Our customers run small clean rooms and lose yield to lint and dust carried in on clothing.
We want to offer them a one-person air shower: a walk-through booth between gowning room and clean room that blows the wearer off and serves as the airlock.

1. Volume: 500 booths a year. We are a clean-room equipment maker with machining, sheet-metal, tube, welding and finishing shops. Outside suppliers cast, mould, extrude, form and machine metals, plastics and rubber, and build electronics.
2. User: one person on foot, up to 1.85 m and 130 kg, whose whole weight may land on one heel. At least 650 mm free between anything on the side walls, 600 mm through the doorways, and no step above 90 mm.
3. Envelope, doors shut and all fittings included: 1400 wide, 1800 deep, 2500 mm high. Mass up to 400 kg.
4. Air: EN 1822 class H14, using the 700 x 610 x 100 mm filters that customers restock. Jets of at least 20 m/s with new filters, on both sides of the body without turning, from 900 to 1400 mm above the floor. Each jet can be aimed 25 degrees off straight.
5. Airlock: never both doors free in normal use, neither while it blows. Shower time can be set up to 60 s. A stop inside, a release on the clean side and loss of power each free both doors.
6. Doors: self-closing, opened by hand with at most 50 N, to at least 120 degrees.
7. Site: 400 V three-phase with neutral, 50 Hz, at most 1.5 kW, lockable off; 5 to 40 °C; M10 floor anchors; lifted by M10 eye bolts to DIN 580.
8. Chamber surfaces are wiped daily with 70% isopropanol. No weld beads on the outside faces of the side walls.
9. Both sides may be built in: filters, blowers and electrics must be serviced from inside.
10. Noise: at most 75 dB(A) inside.

**Design reasoning**

## What the brief turns into

- **Air.** Both sides of the body must be hit at once, so both walls blow. I aim for 23 m/s, to leave something over 20. Six jets of 30 mm bore a side pass 6 x 707 mm² x 23 m/s = 0.098 m³/s, about 350 m³/h.
- **Pressure.** I estimate 500 Pa for the jets and 200 Pa for new filters and turns: 700 Pa a side, still to be tested.
- **Floor.** 130 kg on one heel is 1300 N.
- **Lifting.** At 345 kg, two of four eye bolts taking everything carry 1.7 kN each. A DIN 580 M10 is rated at 2.3 kN in a straight pull but only about 1.7 kN at 45 degrees, so the booth is lifted under a spreader frame.

## Where the air machinery goes

Each side wall becomes a case: blower room at the bottom, filter plenums in the middle, service room on top. Air enters a low grille and prefilter, goes up behind the H14 filter, through it, and out of the nozzles.

| Choice | Taken | Alternative | Why the alternative loses |
|---|---|---|---|
| Blowers | One low in each case | On the roof | Fits under 2500, but needs a return duct past each filter, and the blowers would be serviced overhead |
| Structure | Folded cases carry the load | Tube skeleton with cladding | Eight 2.2 m uprights of 40 x 1.5 tube add 32 kg, and the airtight sheet is needed anyway |
| Door locks | Electromagnets, 600 N | Driven bolts | A bolt binds when someone leans on the door; a magnet lets go when power fails |

The filter fixes the case depth. Its seat lies 160 behind the inner wall. In the 200 mm left case that leaves 37.5 mm of plenum behind the seat, where the air moves at about 2.6 m/s. The right case is 250 deep because it holds the switchgear; that leaves about 100 mm for looms between the switchgear and the back of the stop button. With an 800 passage the booth is 1250 wide.

## A floor for one heel

The floor is 2 mm sheet on 40 mm square tubes, with 74 mm clear between them. For a heel 60 long, M = 1300/4 x (74 - 30) = 14 N m. Over a strip about 130 wide that is 165 MPa, below the 210 MPa or so at which 304 yields. With four bays instead of seven the gap is 160, the strip about 220 wide, and the same sum gives about 290 MPa, which dents it.

## Thin walls under pressure

The outer walls are 1 mm sheet. In the plenum, four Z ribs 30 deep stand 200 apart and run from deck to deck. One rib takes 700 Pa x 0.2 m = 140 N/m over 1.02 m and bows about 1.6 mm without help from the sheet. A ladder of ribs and angles does the same behind each nozzle panel, so its gasket stays squeezed.

No bead may show outside. The posts are therefore bonded to the outer wall's hidden return flanges, the decks are bonded in, and whatever else is joined to a visible face is spot-welded against a flat electrode.

## Filter sealing that doesn't depend on the fitter

The foam gasket must go from 6 to 4 mm. That takes about 30 kPa x 45,700 mm² = 1.4 kN. Two bars press the filter home until they stop on sleeves, so a fitter can't over-tighten it. Angles round the filter carry and centre it, and keep the 1.5 mm seat flat.

## Blower and nozzles

The wheel is 180 across at 2650 rpm: 25 m/s at the rim. The blower weighs 8.8 kg and stands on four mounts of 20 N/mm, so it bounces at 15 Hz. At 44 Hz running speed about 13% of the unbalance passes. A rubber sleeve joins outlet and deck.

Each nozzle is a ball between two acetal rings under a wave washer. It tilts 30 degrees by hand and stays put.

## Doors, frames and escape

Leaves and frames are mitred tube. Both doors open outward on hinges whose pins lie 7.5 mm in front of the leaf, and swing to 158 degrees. Closers shut them. A lip seal runs on jambs and head, and a sweep runs over the flat sill.

One contact of the stop button drops the blowers' contactor and the other cuts the locks' 12 V. The release on the clean side cuts that 12 V too, together with the relay supply that holds the contactor.

## Pieces, materials, processes

| Family | Material | Process at 500 a year | What it asks of the shape |
|---|---|---|---|
| Cases, roof, panels | 304, 0.8 to 2 mm | Laser-cut, folded | Flanges stop 0.15 short at corners |
| Grilles | 304, 1 mm | Turret punch, folded | 230 equal slots each |
| Base, frames, leaves | 304 tube | Sawn, jig-drilled, TIG-welded | Few sections, 45 degree mitres |
| Nozzle dishes and rings; balls | 304, 0.8 mm | Drawn; spun | Round, generous radii |
| Nozzle liners, 12,000 a year | Acetal | Injection moulded | Flat parting face |
| Scrolls, wheels | DC01, zinc-plated | Cut, folded, welded; 32,000 vanes stamped | Tabs locate the vanes |
| Filter frames | 6063-T6 | Extruded, mitred, anodised | Channel that holds the potting |
| Seals | EPDM | Extruded, cut | Constant section |

In the air's path plated steel is kept upstream of the filters; in the chamber the bought lock parts are the exception.

**Bought:** motors, closers, locks, hinges, filter media, prefilters, toughened panes, switchgear, lamps, sensors and fasteners.

## Order of assembly

1. Weld nuts and standoffs on the loose sheets. Weld base, cases, roof, frames and leaves; passivate; bond and seal the decks.
2. Bolt the cases on the base and the roof between them.
3. Lower in the blowers and bolt their connectors.
4. Shim and screw in the door frames, then seal the joints.
5. Fit switchgear, wiring and ceiling.
6. Clamp the filters, hang the wall panels and the control panel, then screw the wall panels.
7. Hang the leaves open, drive the hinge pins, fit the closers.

## Check against the brief

- **Volume, 500 a year:** the processes suit it; not costed.
- **Standing room:** met in the chamber, with 2086 mm under the ceiling's screw heads; missed in the doorways. The lowest point of a doorway is the lock magnet, 1873 above the sill, so a 1.85 m user has 23 mm left for his shoes if he stands on the sill, and may brush it. Frames, leaves and cases must grow by 100 mm, and the roof rise with them, to 2374 overall, which lifts the magnet to 1973 above this sill and adds about 7 kg. How the panels' standoffs sit on the taller posts, and how the looms run, has still to be worked out.
- **Heel load:** met, 165 MPa by the sum above.
- **Free width:** met; 745 at the stop button, 694 between the door stops, with the leaf swung well past square so that its inner handle is out of the way.
- **Step:** met at 77 mm, but it remains a trip edge and bars trolleys. The sill's tube must become a 5 mm flat threshold in a contrasting colour, smooth because grit would wear the sweeps and shed dust: 42 + 5 = 47 mm up from outside, which still bars trolleys, and almost level inside. The leaves get 30 mm longer, and so does the headroom. How the jambs end, and what keeps the frame square without the sill's mitres, has still to be worked out.
- **Envelope:** met; 1250 x 1592 x 2274, over the closer arms and the supply inlet, and 2374 high with the taller doorways.
- **Mass:** met by estimate, 300 to 345 kg; to be weighed.
- **Filters:** size met; class H14 to be proved by scanning each filter.
- **Jets:** 23 m/s by calculation, to be tested. The nozzles stand 803, 1133 and 1463 mm above the booth's floor on both sides, so the rows span 900 to 1400; how well they sweep the 330 between them is to be tested too. Shins and shoes get little air.
- **Aim:** met, 30 degrees.
- **Interlock and timer:** the circuit and a display provide for them; the controller's program is still to be written and tested. A push of about 510 N at a leaf's free edge would beat the lock.
- **Freeing both doors:** met by stop, release and loss of power.
- **Door force:** to be tested. The closer's 13 N m is 23 N at the entry door's finger pull and 28 N at the middle of the exit door's handle, before its own friction. EN 1154 allows a size 2 closer 36 N m to open, 77 N at that handle against 50: one that needs at most 23 N m has to be chosen.
- **Door angle:** met, 158 degrees.
- **Supply:** lockable off, with a padlockable four-pole switch; 1.5 kW isn't shown. The ratings make 1.15 kW together, but 550 W is each motor's shaft power, and below about 76% efficiency full load passes the limit. The 550 W motors are generous for 68 W of air power each; a smaller one must be chosen once the pressure is measured, unless the maker's input figure fits.
- **Temperature:** 5 to 40 °C, to be tested.
- **Anchors and lifting:** met, four M10 points each; the eye bolts need a straight pull.
- **Wiping:** stainless steel and EPDM suit it. Alcohol crazes acrylic, so the display's window is clear polyester. The lock's plated armature is the weak spot; both are to be wipe-tested, as are the polycarbonate fascia and light and the ABS keys and beam sensors, which need another plastic if they crack.
- **Outside faces:** met, no beads; spot welds may show faintly.
- **Service from inside:** met for filters, blowers and switchgear, through grille, nozzle and control panels. Missed for the supply plug on top and the lamps and switches in the end faces, which also need a hand outside; the buyer has to say whether reaching these from above and from the two rooms will do. A filter change means taking off a large panel, which hangs on two studs while its screws are out.
- **Noise:** to be tested, and 75 dB(A) is in doubt. By the fan rule 37 + 10 log 0.098 + 20 log 700, each blower gives about 84 dB of sound power before weighting and damping. The cases have no sound lining yet; one that sheds nothing has to be worked out.

## What comes next

The model that follows has neither the taller doorways nor the flat thresholds yet. All three points hold up its release, and so do the controller's program, the choice of closers and motors, the sound lining and the tests above.

1. Redraw the booth with taller doorways.
2. Flatten both thresholds and try the sweeps on them.
3. Get the buyer's answer on service from outside.

design.py (build123d, millimetres) builds the pieces and their assembly, and ends with product, the parts list, where each made piece names the folder of its shop programs. Its other words: bodies: what moves as one, the first standing still; joins: how the copies of a body hold; joints: a tree, each at 0 in the pose drawn; stops: copies that meet at the end of a range; loops: pins that close a linkage; order: each copy with the way it comes from, and how far; show: about six seconds of the product at work; carries: the load of its use; yearly: how many are made in a year; spec: the ratings, loads, sizes and flows of such a product; drives: what moves each axis; tools: tool points with their payload; harnesses: wires and cables with their ends, holds and runs, cut to length. Part 1 of 6:

FILE: design.py
"""One-person stainless steel air shower that blows from both sides."""

import math

from build123d import *


# Pieces of a side wall or a door are laid out as one faces it: x across, y the height, z toward the viewer.
# Seals and gaskets have their free size, and so reach into what squeezes them

# Booth
PASSAGE, DEPTH, HEIGHT = 800, 1000, 2250
LEFT_W, RIGHT_W = 200, 250
WIDTH = LEFT_W + PASSAGE + RIGHT_W
SKIN_T, DECK_T, PLATE_T, THIN_T = 1, 1.5, 2, 0.8  # sheet gauges
FIT = 0.1  # a side, where one folded piece slides into another
CORNER_GAP = 0.15  # each flange of a tray stops short of its neighbour
CLEAR = {3: 3.4, 4: 4.5, 5: 5.5, 6: 6.6}  # clearance holes by thread
PITCH = {3: 0.5, 4: 0.7, 5: 0.8, 6: 1, 10: 1.5, 18: 1, 19: 1, 22: 1.5}
CLINCH = {4: (5.4, 7.9, 2), 5: (6.4, 8.7, 2)}  # self-clinching nuts: shank, body, height
WELD_NUT, WELD_PILOT = {5: (7, 10, 4), 6: (8, 11, 5)}, 0.7  # DIN 929 weld nuts: the pilot's hole, flats, height; the pilot's length
WIDE_WASHER = {4: (4.3, 12, 1), 5: (5.3, 15, 1), 6: (6.4, 18, 1.6)}  # ISO 7093: bore, outside, thickness
STANDOFF_D, WELD_STANDOFF_D = {3: 4.2, 5: 7}, 14  # holes for the clinched M3 and the welded M5, and the body of the latter
SET_HOLE = 8  # for the M6 bolts that hold the cases on the base and the roof between the cases
STUD_HOLE = {4: 6, 5: 7}  # these clear a weld stud's flange
PILOT_HOLE = 22.3  # IEC 60947-5-1 lamps and buttons
SEALANT = 3  # leg of the silicone fillets in the chamber's corners
BARB = 0.35  # of plugs that snap into a tube's wall
WALL_R, SKIRT_D = 4, 10  # the outer walls are pans, whose bends are the booth's corners: inner radius, and depth beside the base

# Base
BASE_TUBE, BASE_WALL, BASE_R = 40, 1.5, 3
BASE_H = BASE_TUBE + PLATE_T
BASE_X = (RIGHT_W - LEFT_W) / 2
BASE_W, SKIRT_GAP = WIDTH - 2 * (SKIRT_D + FIT), 1  # the outer walls run down over its ends
BASE_RAIL_L = BASE_W - 4 * PLATE_T
BASE_RAIL_Y = DEPTH / 2 - PLATE_T - BASE_TUBE / 2
CROSS_L = 2 * BASE_RAIL_Y - BASE_TUBE
FLOOR_BAYS, END_TUBE_X = 7, (BASE_RAIL_L - BASE_TUBE) / 2
CROSS_XS = [BASE_X - END_TUBE_X, *(PASSAGE * (k / FLOOR_BAYS - 0.5) for k in range(FLOOR_BAYS + 1)), BASE_X + END_TUBE_X]
FOOT_BOLTS = [(x, deep) for x in (-350, 350) for deep in (45, 130)]  # across, and behind the inner wall
ANCHORS = [(-290, 95), (290, 95)]  # for M10 floor anchors
ANCHOR_HOLE, SLEEVE_D = 12, 25

# Side cases
OPENING_W, GEAR_OPENING_W = 750, 720  # between the posts of the inner wall, and there in front of the switchgear
FLANGE = 20
LAP_D = SKIN_T + WALL_R + FLANGE  # the outer wall's return flanges lie behind the posts
DECK_BOND = 2  # adhesive between the decks and the three faces that show
BLOWER_DECK_H, PLENUM_H, UPPER_DECK_H = 580, 690, 1600
KICK_RAIL, MIDDLE_RAIL, UPPER_RAIL, HEAD_RAIL = (BASE_H, 85), (BLOWER_DECK_H, PLENUM_H), (UPPER_DECK_H, 1675), (2090, HEIGHT)  # from, to
INNER_L = DEPTH - 2 * (SKIN_T + FIT)
SEAT_DEEP = 160  # the filter's sealing face behind the inner wall
PLENUM_W = SEAT_DEEP + DECK_T - SKIN_T - FIT
HAT_W, HAT_H, HAT_BRIM = 40, 15, 15  # stiffeners and carriers
STIFFENER_L = 900
RIB_H, RIB_FOOT, RIB_LIP, RIB_PITCH, RIBS = 30, 14, 12, 200, 4  # upright Z ribs on the sheets that bear the blower's pressure
RIB_XS = [(k - (RIBS - 1) / 2) * RIB_PITCH for k in range(RIBS)]
PLENUM_RIB_L = UPPER_DECK_H - BLOWER_DECK_H - SKIN_T  # from deck to deck: 700 Pa bow the outer wall by 1, at 15 MPa
RIB_NOTCH = (FLANGE + 1, DECK_BOND + 3 * SKIN_T)  # over the blower deck's flange
CONDUIT_D, CONDUIT_WALL, CONDUIT_X, CONDUIT_DEEP, CONDUIT_PROUD = 20, 1, 450, 178, (10, 50)  # motors at the exit end, sensors at the entry end
CONDUITS = [(-CONDUIT_X, CONDUIT_DEEP), (CONDUIT_X, CONDUIT_DEEP)]
CONDUIT_L = UPPER_DECK_H - BLOWER_DECK_H + sum(CONDUIT_PROUD)
BOSS_X, BOSS_D, BOSS_L, BOSS_SPIGOT, BOSS_THREAD, BOSS_DRILLED = 380, 25, 34, 18, 23, 28  # the 17 shank of a DIN 580 M10 eye bolt seats
BRIDGE_W, BRIDGE_H, BRIDGE_RELIEF, SPIGOT_L = 50, 40, 3, SKIN_T + PLATE_T  # channels that lead the bosses' load into the walls
POST_BACKING = (50, 20)  # channel behind each left post, where the door's buffer lands
MAINS_X, MAINS_CUT, MAINS_SCREWS = -250, 22, [(-15, 0), (15, 0)]  # bulkhead housing of a size 3A industrial connector
MAINS_FLANGE, MAINS_HOUSING, MAINS_INSERT, MAINS_REAR = (40, 28, 3), (24, 24, 24), 21, 10
MAINS_PINS = {"PE": (0, 0), "1": (-5, -5), "2": (5, -5), "3": (5, 5), "4": (-5, 5)}
DECK_EARTH_X, DECK_EARTH_DEEP = 300, 100  # toward the exit end; the control panel's strap has one toward the entry end
LAMP_H, GREEN_DEEP, RED_DEEP, LENS_SPIGOT = 1943, 75, 175, (18, 6)
LAMP_L, LAMP_CLAMP_Z, LAMP_CLAMP_PITCH = 42, -37, 12
RELEASE_H, RELEASE_DEEP, RELEASE_TRAVEL = 1660, GREEN_DEEP, 2  # a latching button on the clean room's side frees both doors for escape
SHROUD_D, SHROUD_H, SHROUD_WALL = 50, 20, 4  # its head lies 8 deep in this guard
SWITCH_H, SWITCH_PLATE, SWITCH_GRIP, SWITCH_SHAFT, PADLOCK_HOLE = 1780, (64, 64, 6), (12, 56, 22), 6, 7  # main switch on the exit face
SWITCH_BLOCK, SWITCH_POLES, SWITCH_PITCH, SWITCH_CLAMP_Z = (54, 50, 38), 4, 13, -36
PILOT_KEYWAY = (3.2, 24.1)  # IEC 60947-5-1: width, and size over hole and keyway

# Wall panels
PANEL_W, PANEL_DEEP, PANEL_EDGE = 840, 8, 13
GRILLE_PANEL, NOZZLE_PANEL, SERVICE_FIELD = (46, 633, 2, 2), (637, 1643, 6, 6), (1617, 2127, 6, 3)  # from, to, fixings across and up
PANEL_HOLE = 9  # lets an M5 stand 2 off its place on the welded case
HANGER_L, HANGER_OUT = 16, 14  # each panel hangs by its upper corners on two studs while its screws are out
TALL_PANEL = (NOZZLE_PANEL[0], SERVICE_FIELD[1])  # the left wall is one sheet from the grille to the ceiling
GASKET_IN, GASKET_W, GASKET_H = 22, 12, 8.8  # squeezed to 7
LADDER_PLAY = 6  # a ladder of ribs and angles behind each nozzle panel enters the plenum's opening
LADDER_W, LADDER_H = OPENING_W - 2 * LADDER_PLAY, UPPER_DECK_H - PLENUM_H - 2 * LADDER_PLAY  # 500 Pa bow the panel by 1.5, and leave the gasket 1 of its squeeze
SLOT_W, SLOT_L, SLOT_PITCH, SLOT_COUNT = 5, 68, (15, 77), (46, 5)  # return grille
PREFILTER, PREFILTER_RIM, PREFILTER_H = (738, 420, 15), 15, 310  # G4 panel
RETAINER_L, RETAINER_LEG, RETAINER_DEEP, RETAINER_STUDS = 700, 16, PREFILTER[2] + 1, [(-250, 9.5), (250, 9.5)]
PREFILTER_LIFT, LEDGE_LIP, RAIL_LIP = 10, 7, 18  # pushed up into its rail, the prefilter swings out over the ledge's lip
RETAINER_H, RETAINER_SPAN = PREFILTER_H + PREFILTER_LIFT / 2, PREFILTER[1] + PREFILTER_LIFT
BEAM_H, BEAM_HOLE, BEAM_L = 560, 18.5, 36  # M18 through-beam pair

# Nozzles, about the ball's centre
NOZZLE_X, NOZZLE_H, NOZZLE_PITCH = 200, 1175, 330
NOZZLES = [(x, NOZZLE_H + row * NOZZLE_PITCH) for row in (1, 0, -1) for x in (-NOZZLE_X, NOZZLE_X)]
NOZZLE_D, NOZZLE_HOLE, NOZZLE_PCD, NOZZLE_STUDS, NOZZLE_SUNK = 165, 134, 150, 3, 30
BALL_R, BALL_MOUTH, SPOUT_ROOT = 35, 38, 39  # radius; degrees off the axis of the inlet's rim and the spout's root: neither tilts into a liner
SPOUT_R, SPOUT_TIP, SPOUT_EDGE, JET_BORE, NOZZLE_TILT = 18.5, 46, 2.5, 30, 30
SOCKET_R, DISH_FLOOR_R, DISH_COVE = 33.7, 56, 22
LINER_R, LINER_H, LINER_T, LINER_PLAY, LINER_EDGE = 43, 12, 3, 0.3, 3.5  # two acetal rings seat the ball
WAVE_ID, WAVE_OD, WAVE_T, WAVES = 71, 79, 0.6, 3  # a wave washer presses them on it
WAVE_FREE, WAVE_H = 4.2, 2.2  # 30 N as fitted: some 20 N on the spout turn the ball
WAVE_BITE = 0.2  # its crests reach so far into the liner
RING_STEP = [(LINER_R, 4), (62, 10)]

# HEPA filter: EN 1822 H14, 700 x 610 x 100
HEPA_W, HEPA_H, HEPA_D, HEPA_RIM, HEPA_WALL = 700, 610, 100, 20, 1.5
PACK_H, PACK_D, PLEATS, PLEAT_T = 601, 80, 82, 0.8
POTTING_H = 12  # polyurethane that seals the ends of the pleats in the frame
HEPA_GASKET, HEPA_GAP = 6, 4  # free and squeezed
HEPA_FRONT = SEAT_DEEP - HEPA_GAP - HEPA_D
CLAMP_X, CLAMP_Y = (HEPA_W - HEPA_RIM) / 2, 325
CLAMP_BAR, CLAMP_ROD_L, ROD_NUT_H = (680, 36, 12), 130, 5.2
CLAMP_SLEEVE_D, CLAMP_SLEEVE_WALL = 10, 1.5  # the bars stop on these with the gasket squeezed by a third
CLAMP_SLEEVE_L = HEPA_GAP + HEPA_D - DECK_T - ROD_NUT_H
REST_REACH, REST_LEG, REST_PLAY = 70, 32, 2  # a frame of angles carries the filter, and keeps the seat flat under its gasket
REST_L, REST_SPAN = HEPA_W + 2 * REST_PLAY, HEPA_H + REST_PLAY

# Blower, about the middle of the wheel
BLOWER_H, BLOWER_DEEP, BLOWER_RPM = 380, 110, 2650
SCROLL_W, SCROLL_RADII, TONGUE_X, TONGUE_R = 92, (105, 125, 145), 40, 3
SCROLL_TOP, SCROLL_LEFT, SCROLL_BOTTOM, SCROLL_RIGHT = 100, 115, 135, 160
OUTLET_W, OUTLET_X, OUTLET_RIM = SCROLL_RIGHT - TONGUE_X, (SCROLL_RIGHT + TONGUE_X) / 2, 22
CONNECTOR_L, CONNECTOR_WALL, CONNECTOR_FOLD, CONNECTOR_NECK = 60, 1, 6, 12  # a rubber sleeve with one fold joins outlet and deck
CONNECTOR_LIP, CONNECTOR_SQUEEZE = 2, 0.3
OUTLET_BOLTS = [(x, y) for x in (-73, 73) for y in (-35, 35)]
OUTLET_Y = BLOWER_DECK_H - BLOWER_H - CONNECTOR_L - PLATE_T
CHEEK_RIM, CHEEK_FOOT_Y, CHEEK_FOOT_W = 14, 165, 32
CHEEK_Z = SCROLL_W / 2 + DECK_T
MOUNT_XS, MOUNT_Z, MOUNT_D, MOUNT_H, MOUNT_STUD = (-100, 145), 65, 20, 30, 18  # 8.8 kg on 4 x 20 N/mm bounce at 15 Hz: 13% of the unbalance at 44 Hz passes
STAND_W, STAND_END = 160, 25
STAND_H = BLOWER_H - CHEEK_FOOT_Y - MOUNT_H - BASE_H - DECK_T
INLET_D, INLET_THROAT, INLET_L, INLET_R, INLET_HOLE, INLET_PCD = 196, 146, 9, 6, 162, 180
INLET_EYE, INLET_LIP_R = 140, 2
GUARD_HUB_R, GUARD_SLOTS, GUARD_SLOT, GUARD_PITCH = 15, 8, 5.5, 8  # ISO 13857 asks 10 behind a slot up to 6, and the wheel is 15 off
GUARD_T, GUARD_SPOKES, GUARD_SPOKE = 2, 8, 3
MOTOR_PLATE_D, MOTOR_PLATE_T, MOTOR_PLATE_PCD, WHEEL_HOLE = 226, 3, 208, 186
MOTOR_FLANGE_D, MOTOR_FLANGE_T, MOTOR_PCD, MOTOR_CAP_D, MOTOR_CAP_L = 132, 8, 115, 48, 16
STATOR_D, STATOR_L, MOTOR_SHAFT = 78, 66, 12
ROTOR_D, ROTOR_L, ROTOR_FLANGE_T, ROTOR_PCD, ROTOR_GAP = 102, 71, 6, 118, 2
ROTOR_Z = -CHEEK_Z + MOTOR_FLANGE_T + ROTOR_GAP
WHEEL_Z = ROTOR_Z + ROTOR_FLANGE_T
WHEEL_D, WHEEL_EYE, BLADES, BLADE_L = 180, 150, 32, 67
BLADE_ROOT, BLADE_LEGS, BLADE_ANGLE, BLADE_R = 75.5, (9.5, 7.5), 65, 4
TAB_X, TAB_W, TAB_PLAY = 4.25, 3.5, 0.2

# Door frames
FRAME_H, FRAME_W, FRAME_D = 2000, 35, 40
TUBE_WALL, TUBE_R = 1.2, 2
DOOR_MID, FRAME_TOP = BASE_H + FRAME_H / 2, BASE_H + FRAME_H
FRAME_GAP, GAP_SEAL_D, SHIM, SHIM_SLOT = 2, 4, (35, 30), 9  # fitting gap at jambs and head, shimmed at each screw and sealed
FRAME_SPAN = PASSAGE - 2 * FRAME_GAP
REVEAL_W, REVEAL_H = FRAME_SPAN - 2 * FRAME_W, FRAME_H - 2 * FRAME_W
JAMB_SCREWS, JAMB_HOLE, PLUG_HOLE = (-900, -300, 300, 900), 10, 20  # from the door's middle; an M6 may stand 2 off
STOP_W, STOP_T = 16, 3  # on jambs and head; the sill's top is flat
SEAL_IN, SEAL_W, SEAL_H, SEAL_T = 5, 10, 8.5, 0.8  # a lip, bent down to 7 by a fifth of the closer's 13 N m

# Door leaves; sizes across are the entry door's, and the exit door is its mirror image
DOOR_GAP, STILE_W, LEAF_D, DOOR_SWING = 5, 65, 30, 158  # the swing ends where the closer's buffer meets the case
LEAF_W, LEAF_H = REVEAL_W - 2 * DOOR_GAP, REVEAL_H - 2 * DOOR_GAP
LEAF_TOP, FIELD_W = DOOR_MID + LEAF_H / 2, LEAF_W - 2 * STILE_W
MID_RAIL_W = 125
FIELD_H = (LEAF_H - 2 * STILE_W - MID_RAIL_W) / 2  # window and lower panel alike
FIELD_Y = (FIELD_H + MID_RAIL_W) / 2
FIELD_SUNK, DOOR_SKIN_T, CORE_T = 10, THIN_T, 4
INFILL_SUNK, INFILL_LAP = LEAF_D - DOOR_SKIN_T - CORE_T, 10  # the lower panel's inner skin laps on stiles and rails
INFILL_GAP = 1  # its bond line, all round
SWEEP_T, SWEEP_LIP, SWEEP_LEAN, SWEEP_SQUEEZE = 1.2, 10, 30, 0.2  # a lip trails under the leaf, and the sill bends it up by 1
SWEEP_L = REVEAL_W - 2 * STOP_W
SWEEP_STRIP_L, SWEEP_Y = SWEEP_L - 2 * STOP_T, TUBE_R + STOP_W / 2
SWEEP_SCREWS = [(k * 160, SWEEP_Y) for k in range(-2, 3)]  # a strip of the stops' flat bar clamps it on the bottom rail
PULL, PULL_X = (140, 25, 30), 195  # pocket for gloved fingers under the entry door's middle rail
PULL_DEEP = TUBE_WALL + FIT + PULL[1] / 2
PULL_SLOT = (PULL[0] + 1, PULL[1] + 2 * FIT, 2)  # length, width, corner radius
BEAD_W, BEAD_D, BEAD_WALL, BEAD_R = 12, 8, 1, 1.2
BEAD_SCREWS_UP, BEAD_SCREWS_ACROSS, BEAD_HOLE, BEAD_PILOT = (-330, 0, 330), (-180, 180), 3.2, 2.3
GLASS_T, GLASS_ROOM, GLAZING_W, GLAZING_LEG = 5, 3, 13, 1.5
FIN_ROOTS, FIN_L, FIN_T, FIN_ANGLE = (1, 7.5), 3.2, 0.8, 30  # the beads bend these lips down by 0.6: 30 N on an upright bead
LAND_X, LAND_W, LAND_D = 6, 2, LEAF_D - 2 * (FIELD_SUNK + FIT)  # a push on the pane is borne by a land between the lips
HINGE_X, HINGE_Z, HINGE_Y = -(LEAF_W + DOOR_GAP) / 2, 7.5, 785
HINGE_L, HINGE_LEAF, HINGE_T, KNUCKLE_D, HINGE_PIN, KNUCKLES = 140, 27, 2, 14, 8, 5
HINGE_SCREWS, HINGE_HOLE = (-54, -18, 18, 54), 5.5
BACKING_T, HINGE_BACKING_T, BACKING_W, WIDE_BACKING_W, HEAD_BACKING_L = 6, 4, 25, 40, 70  # tapped plates inside the tubes
HANDLE_X, HANDLE_L, HANDLE_OUT, HANDLE_D, HANDLE_WALL, HANDLE_R = 110, 300, 70, 19, 1.5, 38  # inside both doors and outside the exit door
SPACER_D, SPACER_HOLE, SPACER_L = 20, 20.5, LEAF_D - TUBE_WALL  # these lead a handle's load into both walls of the rail
SPACER_XS = (HANDLE_X - HANDLE_L / 2, HANDLE_X + HANDLE_L / 2)

# Door closers
CLOSER_X, CLOSER_H, CLOSER, CLOSER_FOOT = -170, 1977, (140, 38, 60), (200, 8)
CLOSER_SCREWS = [(x, y) for x in (-86, 86) for y in (-10, 10)]
CLOSER_EDGE, BUFFER_T, BUFFER_LEG, BUFFER_L = 3, 5, 15, 32  # rubber on the corner that swings to the case
PINION_Z, PINION_D, PIVOT_D = 30, 12, 7
SHOE_X, SHOE_Z, SHOE, HEAD_SCREWS = -66, 22, (64, 26, 3), (-22, 22)
HEAD_H = FRAME_TOP - FRAME_W / 2
ELBOW_X, ELBOW_Z = -95, 286
ARM_L, FOREARM_L = math.hypot(ELBOW_X - CLOSER_X, ELBOW_Z - PINION_Z), math.hypot(ELBOW_X - SHOE_X, ELBOW_Z - SHOE_Z)
HUB_H, ARM_H, ARM_T, ARM_W = 2006, 2020, 6, 18
FOREARM_H, FOREARM_D = ARM_H + ARM_T + 3, 12

# Door locks and switches
LOCK_X, LOCK_H, MAGNET, ARMATURE, ARMATURE_PAD = 225, 1970, (130, 40, 22), (130, 32, 10), 2
GUIDE_PINS, GUIDE_D, GUIDE_L, GUIDE_SUNK, GUIDE_HOLE = [(-50, 0), (50, 0)], 4, 16, 6, 4.5  # the armature can rock on them, but turn only 0.3 degrees
MAGNET_SCREWS, MAGNET_SCREW_Z, BRACKET_UP, BRACKET_OUT, BRACKET_T = (-45, 45), 13, 50, 30, 4
MAGNET_DEEP = LEAF_D + ARMATURE_PAD + ARMATURE[2]
BRACKET_HEAD_HOLES = [(x, HEAD_H - LOCK_H - MAGNET[1] / 2) for x in HEAD_SCREWS]
BRACKET_MAGNET_HOLES = [(x, MAGNET_DEEP + MAGNET_SCREW_Z - FRAME_D) for x in MAGNET_SCREWS]
REED_X, REED_D, REED_L = 310, 10, 25

# Roof behind the headers
HEADER_FOOT = FRAME_TOP + FRAME_GAP
HEADER_H, ROOF_H, ROOF_FLANGE, LEDGE_W = HEIGHT - HEADER_FOOT, 100, 40, 38
ROOF_MID, ROOF_UNDER = HEIGHT - ROOF_H / 2, HEIGHT - ROOF_H + SKIN_T + FIT
ROOF_BOLTS = [(side * x, 0) for side in (-1, 1) for x in (230, 340)]
WAY_X, WAY_D = 170, 40  # cable ways into the side cases
ROOF_RIB_L, ROOF_RIB_YS, HEADER_RIB_H = 700, [k * WAY_X for k in range(-2, 3)], 2180
LEAD_X, LEAD_H, LEAD_D, BUSH_HOLE = 330, 2092, 63, 16  # the lock's lead leaves by a hand hole, through which the reed switch's is threaded too
CEILING, CEILING_POST = (780, 856, 17), 18  # its ends lap under the headers' ledges
CEILING_SCREWS = [(side * (CEILING[0] / 2 - PANEL_EDGE), y) for side in (-1, 1) for y in (-380, 0, 380)]
LIGHT_W, LIGHT_CUT, LIGHT_H, CEILING_EARTH_AT = 222, 205, 14, (-290, -50)

# Control panel in the right wall, about the keypad's middle
KEYPAD_H, CONTROL_PANEL, CONTROL_W, CONTROL_SEAL_IN = 1853, (1647, 2122), 760, 6
PANEL_HINGE_X, PANEL_HINGE_YS, PANEL_SWING = CONTROL_W / 2 + 1, (-140, 200), 96  # it is the switchgear's door, and opens until it meets the entry's frame
PANEL_HINGE, PANEL_KNUCKLE, PANEL_PIN, PANEL_HINGE_HOLES = (70, 50, 2), 8, 4, (52, 30)
CAM_L, CAM_W, CAM_T, CAM_LAP, CAM_SQUARE, CAM_RAMP = 35, 16, 2, 8, 7, (14, 6, 1.6)
CAM_LOCK_D, CAM_LOCK_FLATS, CAM_LOCK_L, CAM_PLUG_D = 19, 16, 16, 13
CAM_LOCK_AT, CAM_ROOT = (CAM_L - CAM_LAP - GEAR_OPENING_W / 2, 30), -CAM_LOCK_L - 2 * FIT
FASCIA, DISPLAY, DISPLAY_Y, DISPLAY_LAP = (220, 160, 0.5), (64, 34, 1), 18, 4
KEY_XS, KEY_Y, KEY_D, KEY_HOLE, KEY_TRAVEL = (-45, -15, 15, 45), -28, 10, 11, 0.3
BOARD_T, BOARD_R, BOARD_HOLE = 1.6, 2, 3.2
DISPLAY_BOARD, DISPLAY_POST = (140, 100), 12
DISPLAY_POSTS = [(x, y) for x in (-64, 0, 64) for y in (-44, 44)]
STOP_BUTTON_H = 1700  # the top of ISO 13850's range
STOP_BUTTON_AT, STOP_TRAVEL = (230, STOP_BUTTON_H - KEYPAD_H), 5
CONTACT_PITCH, CONTACT_L, CONTACT_Z = 10, 38, -39  # its two contact blocks, and their clamps
SPEAKER_X, SPEAKER_PITCH, SOUND_HOLE, SOUND_PITCH = -230, 53, 5, 7.5
SPEAKER_TAG_AT, SPEAKER_TAG_PITCH = (36, 0, -16), 12
PANEL_TIE_X = 300  # all leads leave it near the hinges
PANEL_EARTH_AT = (PANEL_TIE_X, -95)

# Switchgear in the right case, about the mounting plate's middle
GEAR_H, GEAR_PLATE, CARRIER_X, CARRIER_Y = 1858, (700, 240), 325, 75
LAMP_RIB_H = 1700  # leads the exit lamps' wires past the plate
GEAR_DEEP = RIGHT_W - SKIN_T - HAT_H - DECK_T
DIN_W, DIN_H, DIN_TROUGH, DIN_T = 35, 7.5, 27, 1  # EN 60715 top-hat rail
TERMINAL_RAIL, DEVICE_RAIL = (-250, 130), (-5, 280)  # middle, length
DUCT_W, DUCT_H, DUCT_WALL, DUCT_SLOT, DUCT_PITCH = 25, 60, 1.5, 10, 20
DUCT_X, DUCT_Y, LOWER_DUCT_L, UPPER_DUCT_L, RISER_X, RISER_L = -50, 100, 520, 280, -170, 172
FIXING_END, RISER_END, FIXING_PITCH = 20, 40, 240
CONTROL_BOARD, CONTROL_X, CONTROL_POST = (180, 110), 240, 10
CONTROL_POSTS = [(x, y) for x in (-84, 0, 84) for y in (-49, 49)]
DEVICES = {  # width, height, depth, height of the front, depth of the shoulders, poles
    "End stop": (8, 44, 28, 30, 20, 0),
    "Terminal": (5.2, 47.7, 42, 33.4, 31.5, 1),
    "Earth terminal": (5.2, 47.7, 42, 33.4, 31.5, 1),
    "Main breaker": (71.2, 85, 68, 45, 44, 4),
    "Contactor": (45, 58, 73, 34.8, 51.1, 5),
    "Motor breaker": (45, 89, 72, 45, 50, 3),
    "Control breaker": (17.8, 85, 68, 45, 44, 1),
    "Power supply": (35, 90, 55, 45, 32, 2),
}
CLAMP_LEVEL, CLAMP_MOUTH, CLAMP_DEEP = 0.55, 0.6, 8  # of the shoulders' depth; of a pole's width; a ferrule's length
CAGE, CAGE_SUNK, CURRENT_BAR_T = (3.6, 9, 8), 1, 1.5  # the metal in a terminal
STRIP = {"right motor": ["PE1", "U", "V", "W"], "supply": ["PE2", "L1", "L2", "L3", "N"], "left motor": ["PE3", "U", "V", "W"], "light": ["PE4", "L", "N"], "roof": ["PE5"],
         "ceiling": ["PE6"]}
ROOF_CABLES = ["left motor", "light", "roof", "ceiling"]
STRIP_PINS = [(cable, pin) for cable, pins in STRIP.items() for pin in pins]
TERMINAL_ROW = ["End stop", *("Earth terminal" if "PE" in pin else "Terminal" for _, pin in STRIP_PINS), "End stop"]
DEVICE_ROW = ["End stop", "Main breaker", "Contactor", "Motor breaker", "Motor breaker", "Control breaker", "Power supply", "End stop"]

# Cables and their mounts
SUPPLY_BUNDLE_D, MOTOR_CABLE_D, LIGHT_CABLE_D, SENSOR_CABLE_D, DOOR_CABLE_D = 8, 6.4, 5.7, 4.3, 3.5
TIE_MOUNT_W, TIE_MOUNT_H, LUG_T, TOOTHED_T = 19, 4.6, 0.8, 0.6
ROOF_TIE_XS, DOOR_TIE_X = (270, 0, -270), 205
PLATE_TIE_Y, SLANT_TIE_X, DROP_TIE_X, LAMP_TIE_X, LAMP_RIB_TIE_XS = 108, 340, 435, 385, (200, -50, -300)  # in the service rooms
POST_TIE_DEEP, POST_TIE_HS = 212, (1800, 2000)  # behind the right exit post
DECK_TIE_YS = [135 * k - 170 for k in range(5)]  # on the right upper deck
CEILING_TIE_AT, LIGHT_TIE_X = (-260, 70), -87
FOOT_TIE_X, PLUG_TIE_X, LEAD_TIE_X = 370, 290, 210  # in the blower rooms

# Sockets of the control board: name, place, turn, and the nets from pin 1 on
RIBBON, RIBBON_Y = ["+5V", "GND", "CLOCK", "LATCH", "DATA", "BLANK", "KEY1", "KEY2", "KEY3", "KEY4"], 25
SOCKETS = {
    "J1": ("Supply", -66, 47, 180, ["12V_IN", "GND"]),
    "J2": ("Mains", -58.25, -49, 0, ["L_LIGHT", "L_CONTROL", "L_COIL"]),
    "J3": ("Roof", -27, 47, 180, ["LOCK_12V", "ENTRY_LOCK", "LOCK_12V", "EXIT_LOCK", "ENTRY_SHUT", "GND", "EXIT_SHUT", "GND", "+12V", "GND"]),
    "J4": ("Entry lamps", 82, 30, 90, ["+12V", "ENTRY_GREEN", "+12V", "ENTRY_RED"]),
    "J5": ("Exit lamps", 65, -47, 0, ["+12V", "EXIT_GREEN", "+12V", "EXIT_RED"]),
    "J6": ("Receiver", 82, -30, 90, ["+12V", "BEAM", "GND"]),
    "J7": ("Panel", 20, -42, 0, ["+12V", "LOCK_12V", "SPEAKER_A", "SPEAKER_B"]),
    "J8": ("Stop", -18, -36, 0, ["L_STOP", "L_CONTROL"]),
    "J9": ("Ribbon", 48, RIBBON_Y, 0, RIBBON),
}
DISPLAY_HEADER_AT = (52, GEAR_H + RIBBON_Y - KEYPAD_H)

ON = (Align.CENTER, Align.CENTER, Align.MIN)
UNDER = (Align.CENTER, Align.CENTER, Align.MAX)


# Sections and blanks that several pieces share


def folded(path, t, radii=None):
    """Section of a folded sheet that lies to the left of the path; inner radii are one thickness unless given."""
    points = [Vector(p) for p in path]
    ways = [(b - a).normalized() for a, b in zip(points, points[1:])]
    lefts = [Vector(-way.Y, way.X) for way in ways]
    shifts = [lefts[0], *((a + b) / (1 + a.dot(b)) for a, b in zip(lefts, lefts[1:])), lefts[-1]]
    others = [p + shift * t for p, shift in zip(points, shifts)]
    with BuildSketch() as section:
        Polygon(*points, *others[::-1], align=None)
        for k, r in enumerate(radii or [t] * (len(path) - 2), 1):
            outer, inner = (points[k], others[k]) if ways[k - 1].cross(ways[k]).Z > 0 else (others[k], points[k])
            fillet(section.vertices().sort_by_distance(outer)[0], r + t)
            fillet(section.vertices().sort_by_distance(inner)[0], r)
    return section.sketch


def channel(width, height, t):
    return folded([(-width / 2, height), (-width / 2, 0), (width / 2, 0), (width / 2, height)], t)


def hat(width, height, brim, t):
    half = width / 2 - t
    return folded([(-width / 2 - brim, 0), (-half, 0), (-half, height - t), (half, height - t), (half, 0), (width / 2 + brim, 0)], t)


def zed():
    """Section of a rib, with its foot toward -x."""
    return folded([(-RIB_FOOT, 0), (0, 0), (0, RIB_H - THIN_T), (RIB_LIP, RIB_H - THIN_T)], THIN_T)


def tube(width, depth, wall=TUBE_WALL, r=TUBE_R):
    """Box section with one corner on the origin."""
    with BuildSketch() as section:
        with Locations((width / 2, -depth / 2)):
            RectangleRounded(width, depth, r)
            RectangleRounded(width - 2 * wall, depth - 2 * wall, r - wall, mode=Mode.SUBTRACT)
    return section.sketch


def bulb(width, height, wall=1.5):
    """Hollow D section of a seal, standing on its glued back."""
    with BuildSketch() as section:
        Rectangle(width, height, align=Align.MIN)
        fillet(section.vertices().group_by(Axis.Y)[-1], 0.4 * width)
        offset(amount=-wall, mode=Mode.SUBTRACT)
    return section.sketch


def seal_lip():
    """V section of a door seal, lying on its glued leg."""
    return folded([(SEAL_W, SEAL_H), (0, 0), (SEAL_W, 0)], SEAL_T, [0.5])


def sweep_section():
    """Its flag lies on the door's inner face, and its lip leans under the leaf."""
    return folded([(TUBE_R + STOP_W, 0), (0, 0), Vector(0, SWEEP_LIP).rotate(Axis.Z, SWEEP_LEAN)], SWEEP_T)


def tray(length, width, height, t):
    """Sheet on z = 0 with four flanges folded up, corner to corner."""
    with BuildPart() as pan:
        for plane, across, along in ((Plane.XZ, length, width), (Plane.YZ, width, length)):
            extrude(plane * channel(across, height, t), along / 2 - 2 * t, both=True)
            with BuildSketch(plane):
                with Locations((-(across - t) / 2, height / 2 + t), ((across - t) / 2, height / 2 + t)):
                    Rectangle(t, height - 2 * t)
            extrude(amount=along / 2 - t - CORNER_GAP, both=True)
    return pan.part


def mitred(section, length, ends=(-1, 1)):
    """Frame member along x with its long edge on y = 0 and those ends cut at 45 degrees."""
    with BuildPart() as member:
        extrude(Plane.YZ * section, length / 2 + 1, both=True)
        for end in (-1, 1):
            split(bisect_by=Plane((end * length / 2, 0, 0), z_dir=(-end, -1 if end in ends else 0, 0)))
    return member.part


def mirrored(part):
    with BuildPart() as twin:
        mirror(part, Plane.YZ)
    return twin.part


def circles(points, d):
    with BuildSketch() as pattern:
        with Locations(*points):
            Circle(d / 2)
    return pattern.sketch


def bolt_circle(d, count, start=0):
    turns = [math.radians(start + 360 * k / count) for k in range(count)]
    return [(d / 2 * math.cos(a), d / 2 * math.sin(a)) for a in turns]


def middle(span):
    return (span[0] + span[1]) / 2


def panel_fixings(panel):
    """Fixings round the edge of a wall panel, at their heights above the floor."""
    low, high, across, up = panel
    width, height = PANEL_W - 2 * PANEL_EDGE, high - low - 2 * PANEL_EDGE
    return [(width * (i / (across - 1) - 0.5), low + PANEL_EDGE + height * j / (up - 1))
            for j in range(up) for i in range(across) if i in (0, across - 1) or j in (0, up - 1)]


def hangers(panel):
    return [(side * (PANEL_W / 2 - PANEL_EDGE), panel[1] - PANEL_EDGE) for side in (-1, 1)]


def fixings(length, end=FIXING_END):
    """Screws along a rail or duct."""
    span = length - 2 * end
    gaps = math.ceil(span / FIXING_PITCH)
    return [(span * (k / gaps - 0.5), 0) for k in range(gaps + 1)]


RIGHT_FIXINGS = panel_fixings(GRILLE_PANEL) + panel_fixings(NOZZLE_PANEL)
LEFT_FIXINGS = RIGHT_FIXINGS + [p for p in panel_fixings(SERVICE_FIELD) if p not in RIGHT_FIXINGS]
WALL_FIXINGS = [LEFT_FIXINGS, RIGHT_FIXINGS]
WALL_HANGERS = [hangers(GRILLE_PANEL) + hangers(panel) for panel in (TALL_PANEL, NOZZLE_PANEL)]
WALL_SCREWS = [[p for p in points if p not in studs] for points, studs in zip(WALL_FIXINGS, WALL_HANGERS)]
PANEL_LEAF_SCREWS, POST_LEAF_SCREWS = ([(PANEL_HINGE_X + side * PANEL_HINGE_HOLES[0] / 2, KEYPAD_H + y + end * PANEL_HINGE_HOLES[1] / 2)
                                        for y in PANEL_HINGE_YS for end in (-1, 1)] for side in (-1, 1))
JAMB_NUTS = [(end * (DEPTH - FRAME_D) / 2, DOOR_MID + y) for end in (-1, 1) for y in JAMB_SCREWS]
CLAMP_RODS = [(x, y) for x in (-CLAMP_X, CLAMP_X) for y in (REST_PLAY / 2 - CLAMP_Y, REST_PLAY / 2 + CLAMP_Y)]
NOZZLE_BOLTS = bolt_circle(NOZZLE_PCD, NOZZLE_STUDS, 90)
INLET_BOLTS, MOTOR_PLATE_BOLTS = bolt_circle(INLET_PCD, 4, 45), bolt_circle(MOTOR_PLATE_PCD, 4, 45)
MOTOR_BOLTS, ROTOR_BOLTS = bolt_circle(MOTOR_PCD, 4, 45), bolt_circle(ROTOR_PCD, 6)
SPEAKER_BOLTS = [(x * SPEAKER_PITCH / 2, y * SPEAKER_PITCH / 2) for x in (-1, 1) for y in (-1, 1)]
GEAR_SCREWS = [(x, y) for y in (-CARRIER_Y, CARRIER_Y) for x in (-CARRIER_X, CARRIER_X)]
RAIL_BOLTS = [(centre + x, 0) for centre, length in (TERMINAL_RAIL, DEVICE_RAIL) for x, _ in fixings(length)]
DUCT_BOLTS = [*((DUCT_X + x, y) for length, y in ((LOWER_DUCT_L, -DUCT_Y), (UPPER_DUCT_L, DUCT_Y)) for x, _ in fixings(length)), *((RISER_X, y) for y, _ in fixings(RISER_L, RISER_END))]


# Base


def in_floor(points):
    """Points of both cases' feet, as they lie on the floor."""
    return [(side * (PASSAGE / 2 + deep), -side * x) for side in (-1, 1) for x, deep in points]


def make_floor_pan():
    with BuildPart() as pan:
        add(tray(BASE_W, DEPTH, BASE_H, PLATE_T))
        for points, d in ((FOOT_BOLTS, WELD_NUT[6][0]), (ANCHORS, ANCHOR_HOLE)):
            with Locations(*[(x - BASE_X, y) for x, y in in_floor(points)]):
                Hole(d / 2)
    return pan.part


def base_tube(length):
    with BuildPart() as bar:
        extrude(Plane.YZ * Pos(-BASE_TUBE / 2, BASE_TUBE / 2) * tube(BASE_TUBE, BASE_TUBE, BASE_WALL, BASE_R), length / 2, both=True)
    return bar.part


def make_base_rail():
    return base_tube(BASE_RAIL_L)


def make_cross_tube():
    return base_tube(CROSS_L)


def make_anchor_sleeve():
    with BuildPart() as sleeve:
        Cylinder(SLEEVE_D / 2, BASE_TUBE, align=ON)
        chamfer(sleeve.edges().group_by(Axis.Z)[-1], 0.5)
        Hole(ANCHOR_HOLE / 2)
    return sleeve.part


# Side cases


def make_outer_wall():
    """Pan with a return flange on each upright edge, cut back for the base and the post's backing; its lower edge is folded against the base."""
    edge, top, corner, centre = DEPTH / 2 - SKIN_T, (HEIGHT - SKIRT_GAP) / 2, 2 * SKIN_T, middle((SKIRT_GAP, HEIGHT))
    with BuildPart() as wall:
        section = folded([(-edge, LAP_D), (-edge, 0), (edge, 0), (edge, LAP_D)], SKIN_T, [WALL_R] * 2)
        extrude(Plane.XZ.offset(-top) * section, 2 * top - corner, dir=(0, -1, 0))
        extrude(Plane.YZ * folded([(-top, SKIRT_D), (-top, 0), (0, 0)], SKIN_T), edge - SKIN_T - WALL_R - corner, both=True)
        for height, span in ((0, 2 * BASE_H), (CLOSER_H, POST_BACKING[0] + corner)):
            with Locations((0, height - centre, SKIRT_D)):
                Box(DEPTH, span, LAP_D, align=ON, mode=Mode.SUBTRACT)
    return wall.part


def case_post(width, end, standoffs, electrics=False):
    """One end face of a case, from the outer wall's bend on, folded round into the inner wall."""
    post, face = end * OPENING_W / 2, end * DEPTH / 2
    with BuildPart() as angle:
        section = folded([(face, SKIN_T + WALL_R - width), (face, 0), (post, 0)][::end], SKIN_T)
        extrude(Plane.XZ.offset(-BASE_H) * section, HEIGHT - BASE_H, dir=(0, 1, 0))
        for points, d in ((standoffs, STANDOFF_D[5]), (JAMB_NUTS, WELD_NUT[6][0])):
            extrude(circles([(x, y) for x, y in points if x / post > 1], d), -SKIN_T, mode=Mode.SUBTRACT)
        if electrics:
            with Locations((end * (OPENING_W + GEAR_OPENING_W) / 4, middle((UPPER_RAIL[1], HEAD_RAIL[0])))):  # seat of the control panel's seal
                Box((OPENING_W - GEAR_OPENING_W) / 2, HEAD_RAIL[0] - UPPER_RAIL[1], SKIN_T, align=UNDER)
            extrude(Plane.YZ * circles([(LAMP_H, -GREEN_DEEP), (LAMP_H, -RED_DEEP)], PILOT_HOLE), face, mode=Mode.SUBTRACT)
    return angle.part


def make_left_entry_post():
    return case_post(LEFT_W, -1, LEFT_FIXINGS)


def make_left_exit_post():
    return case_post(LEFT_W, 1, LEFT_FIXINGS)


def make_right_entry_post():
    return case_post(RIGHT_W, 1, RIGHT_FIXINGS + POST_LEAF_SCREWS, electrics=True)


def make_right_exit_post():
    with BuildPart() as angle:
        add(case_post(RIGHT_W, -1, RIGHT_FIXINGS, electrics=True))
        with BuildSketch(Plane.YZ):
            with Locations((SWITCH_H, -RIGHT_W / 2)):
                Circle(PILOT_HOLE / 2)
                Rectangle(PILOT_KEYWAY[1] - PILOT_HOLE / 2, PILOT_KEYWAY[0], align=(Align.MIN, Align.CENTER))
            with Locations((RELEASE_H, -RELEASE_DEEP)):
                Circle(PILOT_HOLE / 2)
        extrude(amount=-DEPTH / 2, mode=Mode.SUBTRACT)
    return angle.part


def make_post_backing():
    """Reaches from the post's bend to the outer wall's flange."""
    with BuildPart() as backer:
        extrude(Plane.YZ * channel(*POST_BACKING, PLATE_T), (LEFT_W - SKIRT_D) / 2 - SKIN_T - FIT, both=True)
    return backer.part


def wall_rail(span, standoffs=LEFT_FIXINGS):
    holes = [(x, y - middle(span)) for x, y in standoffs if abs(x) < OPENING_W / 2 and span[0] < y < span[1]]
    with BuildPart() as rail:
        Box(OPENING_W, span[1] - span[0], SKIN_T, align=ON)
        if holes:
            with Locations(*holes):
                Hole(STANDOFF_D[5] / 2)
    return rail.part


def make_kick_rail():
    return wall_rail(KICK_RAIL)


def make_middle_rail():
    return wall_rail(MIDDLE_RAIL)


def make_upper_rail():
    return wall_rail(UPPER_RAIL)


def head_rail(standoffs):
    rise = ROOF_MID - middle(HEAD_RAIL)
    with BuildPart() as rail:
        add(wall_rail(HEAD_RAIL, standoffs))
        with Locations(*[(x, rise + y) for x, y in ROOF_BOLTS]):
            Hole(WELD_NUT[6][0] / 2)
        with Locations((-WAY_X, rise), (WAY_X, rise)):
            Hole(WAY_D / 2)
    return rail.part


def make_left_head_rail():
    return head_rail(LEFT_FIXINGS)


def make_right_head_rail():
    return head_rail(RIGHT_FIXINGS)


def deck(width, t=SKIN_T, gap=DECK_BOND):
    """Tray that fills a case, with a gap to outer wall and end faces; y is the depth behind the inner wall."""
    front, rear = SKIN_T + FIT, width - SKIN_T - gap
    with BuildPart() as pan:
        with Locations((0, middle((front, rear)))):
            add(tray(DEPTH - 2 * (SKIN_T + gap), rear - front, FLANGE, t))
    return pan.part


def case_end(width, t=SKIN_T):
    """Foot or lid: a deck that lies close on outer wall and end faces, notched round the wall's flanges."""
    with BuildPart() as pan:
        add(deck(width, t, FIT))
        with Locations((-DEPTH / 2, width), (DEPTH / 2, width)):
            Box(2 * (2 * SKIN_T + WALL_R + FIT), 2 * (LAP_D + FIT), FLANGE, align=ON, mode=Mode.SUBTRACT)
    return pan.part


def deck_adhesive(width):
    """Bonds and seals a deck's flanges to both end faces and the outer wall."""
    behind = (Align.CENTER, Align.MIN)
    with BuildPart() as seam:
        with BuildSketch():
            with Locations((0, SKIN_T)):
                RectangleRounded(DEPTH - 2 * SKIN_T, width - LAP_D - SKIN_T, SKIN_T, align=behind)
                RectangleRounded(DEPTH - 4 * SKIN_T, width - 2 * SKIN_T, WALL_R, align=behind)
            RectangleRounded(DEPTH - 2 * (SKIN_T + DECK_BOND), width - SKIN_T - DECK_BOND, SKIN_T, align=behind, mode=Mode.SUBTRACT)
        extrude(amount=FLANGE)
    return seam.part


def make_left_deck_adhesive():
    return deck_adhesive(LEFT_W)


def make_right_deck_adhesive():
    return deck_adhesive(RIGHT_W)


def make_corner_sealant():
    """Fills a notch of foot or lid."""
    with BuildPart() as plug:
        with BuildSketch() as section:
            Rectangle(WALL_R + FIT, LAP_D - SKIN_T + FIT, align=(Align.MAX, Align.MAX))
            fillet(section.vertices().sort_by_distance((0, 0, 0))[0], WALL_R)
        extrude(amount=FLANGE / 2, both=True)
    return plug.part


def make_plenum_sealant():
    """Bead on an end face, along the plenum's floor and up the edge of the filter seat's flange."""
    run, rise = SEAT_DEEP + DECK_T - FLANGE - 2 * SKIN_T, UPPER_DECK_H - PLENUM_H
    with BuildPart() as seam:
        Box(SEALANT, SEALANT, run, align=(Align.CENTER, Align.MIN, Align.MIN))
        Box(SEALANT, rise, SEALANT, align=(Align.CENTER, Align.MIN, Align.MIN))
    return seam.part


def case_foot(width):
    with BuildPart() as foot:
        add(case_end(width, DECK_T))
        with Locations(*FOOT_BOLTS):
            Hole(SET_HOLE / 2)
        with Locations(*ANCHORS):
            Hole(ANCHOR_HOLE / 2)
    return foot.part


def make_left_foot():
    return case_foot(LEFT_W)


def make_right_foot():
    return case_foot(RIGHT_W)


def upper_deck(width, earthed_ends):
    with BuildPart() as pan:
        add(deck(width))
        with Locations(*CONDUITS):
            Hole(CONDUIT_D / 2 + FIT)
        with Locations(*[(end * DECK_EARTH_X, DECK_EARTH_DEEP) for end in earthed_ends]):
            Hole(2.5)
    return pan.part


def make_left_upper_deck():
    return upper_deck(LEFT_W, [1])


def make_right_upper_deck():
    return upper_deck(RIGHT_W, [-1, 1])


def blower_deck(width):
    with BuildPart() as pan:
        add(deck(width))
        with Locations(*CONDUITS):
            Hole(CONDUIT_D / 2 + FIT)
        with Locations((OUTLET_X, BLOWER_DEEP)):
            Box(OUTLET_W, SCROLL_W, SKIN_T, align=ON, mode=Mode.SUBTRACT)
            with Locations(*OUTLET_BOLTS):
                Hole(WELD_NUT[5][0] / 2)
    return pan.part


def make_left_blower_deck():
    return blower_deck(LEFT_W)


def make_right_blower_deck():
    return blower_deck(RIGHT_W)


def case_lid(width):
    with BuildPart() as lid:
        add(case_end(width))
        with Locations((-BOSS_X, width / 2), (BOSS_X, width / 2)):
            Hole(BOSS_SPIGOT / 2 + FIT)
    return lid.part


def make_left_lid():
    return case_lid(LEFT_W)


def make_right_lid():
    with BuildPart() as lid:
        add(case_lid(RIGHT_W))
        with Locations((-MAINS_X, RIGHT_W / 2)):
            Box(MAINS_CUT, MAINS_CUT, SKIN_T, align=ON, mode=Mode.SUBTRACT)
            with Locations(*MAINS_SCREWS):
                Hole(CLEAR[3] / 2)
    return lid.part


def lifting_bridge(width):
    """Lies under a lid; its web stops short of the lid's bends, and its legs run on to the lid's flanges."""
    half = width / 2 - 2 * (SKIN_T + FIT)
    with BuildPart() as bridge:
        extrude(Plane.XZ * channel(BRIDGE_W, BRIDGE_H, PLATE_T), half - BRIDGE_RELIEF, both=True)
        with BuildSketch(Plane.XZ):
            with Locations(*[(side * (BRIDGE_W - PLATE_T) / 2, BRIDGE_H / 2 + PLATE_T) for side in (-1, 1)]):
                Rectangle(PLATE_T, BRIDGE_H - 2 * PLATE_T)
        extrude(amount=half, both=True)
        Hole(BOSS_SPIGOT / 2 + FIT)
    return bridge.part


def make_left_lifting_bridge():
    return lifting_bridge(LEFT_W)


def make_right_lifting_bridge():
    return lifting_bridge(RIGHT_W)


def make_lifting_boss():
    core = (10 - PITCH[10]) / 2
    point = core / math.tan(math.radians(59))
    with BuildPart() as boss:
        with BuildSketch(Plane.XZ):
            Polygon((5, 0), (BOSS_SPIGOT / 2, 0), (BOSS_SPIGOT / 2, SPIGOT_L), (BOSS_D / 2, SPIGOT_L), (BOSS_D / 2, BOSS_L), (0, BOSS_L),
                    (0, BOSS_DRILLED + point), (core, BOSS_DRILLED), (core, BOSS_THREAD), (5, BOSS_THREAD), align=None)
        revolve(axis=Axis.Z)
    return boss.part


def make_plenum_floor():
    return tray(INNER_L, PLENUM_W, FLANGE, SKIN_T)


def make_filter_seat():
    with BuildPart() as seat:
        with Locations((0, middle((PLENUM_H, UPPER_DECK_H)) - NOZZLE_H)):
            add(tray(INNER_L, UPPER_DECK_H - PLENUM_H, FLANGE, DECK_T))
        with BuildSketch():
            RectangleRounded(HEPA_W - 2 * HEPA_RIM, HEPA_H - 2 * HEPA_RIM, 5)
        extrude(amount=DECK_T, mode=Mode.SUBTRACT)
        with Locations(*CLAMP_RODS):
            Hole(WELD_NUT[6][0] / 2)
    return seat.part


def filter_angle(length):
    with BuildPart() as angle:
        extrude(Plane.YZ * folded([(-REST_LEG, 0), (0, 0), (0, REST_REACH)], DECK_T), length / 2, both=True)
    return angle.part


def make_filter_rest():
    with BuildPart() as rest:
        add(filter_angle(REST_L))
        with Locations(*[(x, REST_SPAN / 2 - CLAMP_Y) for x in (-CLAMP_X, CLAMP_X)]):
            Hole(CLEAR[6] / 2)
    return rest.part

def make_filter_guide():
    return filter_angle(REST_SPAN + 2 * REST_LEG)


def hat_rib(length):
    with BuildPart() as rib:
        extrude(Plane.XZ * hat(HAT_W, HAT_H, HAT_BRIM, SKIN_T), length / 2, both=True)
    return rib.part


def make_wall_stiffener():
    return hat_rib(STIFFENER_L)


def make_plenum_rib():
    with BuildPart() as rib:
        extrude(Plane.XZ * zed(), PLENUM_RIB_L, dir=(0, 1, 0))
        Box(2 * RIB_FOOT, *RIB_NOTCH, align=(Align.CENTER, Align.MIN, Align.MIN), mode=Mode.SUBTRACT)
    return rib.part


def make_plate_carrier():
    with BuildPart() as carrier:
        add(hat_rib(STIFFENER_L))
        with Locations((0, -CARRIER_X), (0, CARRIER_X)):
            Hole(CLINCH[5][0] / 2)
    return carrier.part


def make_conduit():
    with BuildPart() as conduit:
        Cylinder(CONDUIT_D / 2, CONDUIT_L, align=ON)
        Hole(CONDUIT_D / 2 - CONDUIT_WALL)
    return conduit.part


# Roof


def make_roof_shell():
    end, lip = DEPTH / 2, DEPTH / 2 - FRAME_D
    with BuildPart() as shell:
        extrude(Plane.YZ * folded([(lip, 0), (end, 0), (end, HEADER_H), (-end, HEADER_H), (-end, 0), (-lip, 0)], SKIN_T), PASSAGE / 2, both=True)
        extrude(circles([(REED_X, side * (end - LEAF_D / 2)) for side in (-1, 1)], BUSH_HOLE), SKIN_T, mode=Mode.SUBTRACT)
    return shell.part


def make_entry_header_liner():
    """Inner face of a header, from the door frame up to a ledge beside the ceiling."""
    rise = HEADER_H - ROOF_H
    with BuildPart() as liner:
        extrude(Plane.YZ * folded([(SKIN_T, 0), (rise, 0), (rise, -LEDGE_W)], SKIN_T), PASSAGE / 2, both=True)
        with Locations((LEAD_X, LEAD_H - HEADER_FOOT)):
            Hole(LEAD_D / 2)
    return liner.part


def make_exit_header_liner():
    return mirrored(make_entry_header_liner())


def make_roof_side():
    height = ROOF_H - 2 * (SKIN_T + FIT)
    with BuildPart() as side:
        add(tray(INNER_L, height, ROOF_FLANGE, SKIN_T))
        with Locations(*ROOF_BOLTS):
            Hole(SET_HOLE / 2)
        with Locations((-WAY_X, 0), (WAY_X, 0)):
            Hole(WAY_D / 2)
        Hole(2.5)  # earth stud
        posts = circles([(y, PASSAGE / 2 - x) for x, y in CEILING_SCREWS if x > 0], STANDOFF_D[5])
        extrude(Plane.XZ.offset(height / 2) * posts, -SKIN_T, mode=Mode.SUBTRACT)
    return side.part


def make_roof_stiffener():
    return hat_rib(ROOF_RIB_L)


def make_ceiling_tray():
    with BuildPart() as ceiling:
        add(tray(*CEILING, SKIN_T))
        with BuildSketch():
            RectangleRounded(LIGHT_CUT, LIGHT_CUT, 3)
        extrude(amount=SKIN_T, mode=Mode.SUBTRACT)
        with Locations(*CEILING_SCREWS):
            Hole(PANEL_HOLE / 2)
        with Locations(CEILING_EARTH_AT):
            Hole(2.5)
    return ceiling.part


def make_ceiling_sealant():
    """Fills the joint over the tray's rim, up to the roof's sides and the headers' ledges."""
    length, width, height = CEILING
    joint = SKIN_T + CEILING_POST - height
    with BuildPart() as seam:
        with BuildSketch():
            Rectangle(length, width)
            Rectangle(length - 2 * SEALANT, width - 2 * SEALANT, mode=Mode.SUBTRACT)
        extrude(amount=joint)
        with Locations(*[(0, end * (DEPTH / 2 - FRAME_D - LEDGE_W / 2), joint) for end in (-1, 1)]):
            Box(length, LEDGE_W, SKIN_T + FIT, align=UNDER, mode=Mode.SUBTRACT)
    return seam.part


# Wall panels


def wall_panel(panel, screws=WALL_SCREWS[1]):
    """Shallow pan with its face on z = 0 and its edges folded back."""
    with BuildPart() as pan:
        add(tray(PANEL_W, panel[1] - panel[0], PANEL_DEEP, SKIN_T), rotation=(180, 0, 0))
        with BuildSketch():
            with Locations(*[(x, y - middle(panel)) for x, y in screws if panel[0] < y < panel[1]]):
                Circle(PANEL_HOLE / 2)
            with Locations(*[(x, y - middle(panel)) for x, y in hangers(panel)]):
                SlotOverall(PANEL_HOLE, CLEAR[5])
        extrude(amount=-SKIN_T, mode=Mode.SUBTRACT)
    return pan.part


def make_grille_panel():
    with BuildPart() as panel:
        add(wall_panel(GRILLE_PANEL))
        with BuildSketch():
            with Locations((0, PREFILTER_H - middle(GRILLE_PANEL))):
                with GridLocations(*SLOT_PITCH, *SLOT_COUNT):
                    SlotOverall(SLOT_L, SLOT_W, rotation=90)
            with Locations((0, RETAINER_H - middle(GRILLE_PANEL))):
                with Locations(*[(x, side * (y + RETAINER_SPAN / 2)) for x, y in RETAINER_STUDS for side in (-1, 1)]):
                    Circle(2)
            with Locations((0, BEAM_H - middle(GRILLE_PANEL))):
                Circle(BEAM_HOLE / 2)
        extrude(amount=-SKIN_T, mode=Mode.SUBTRACT)
    return panel.part
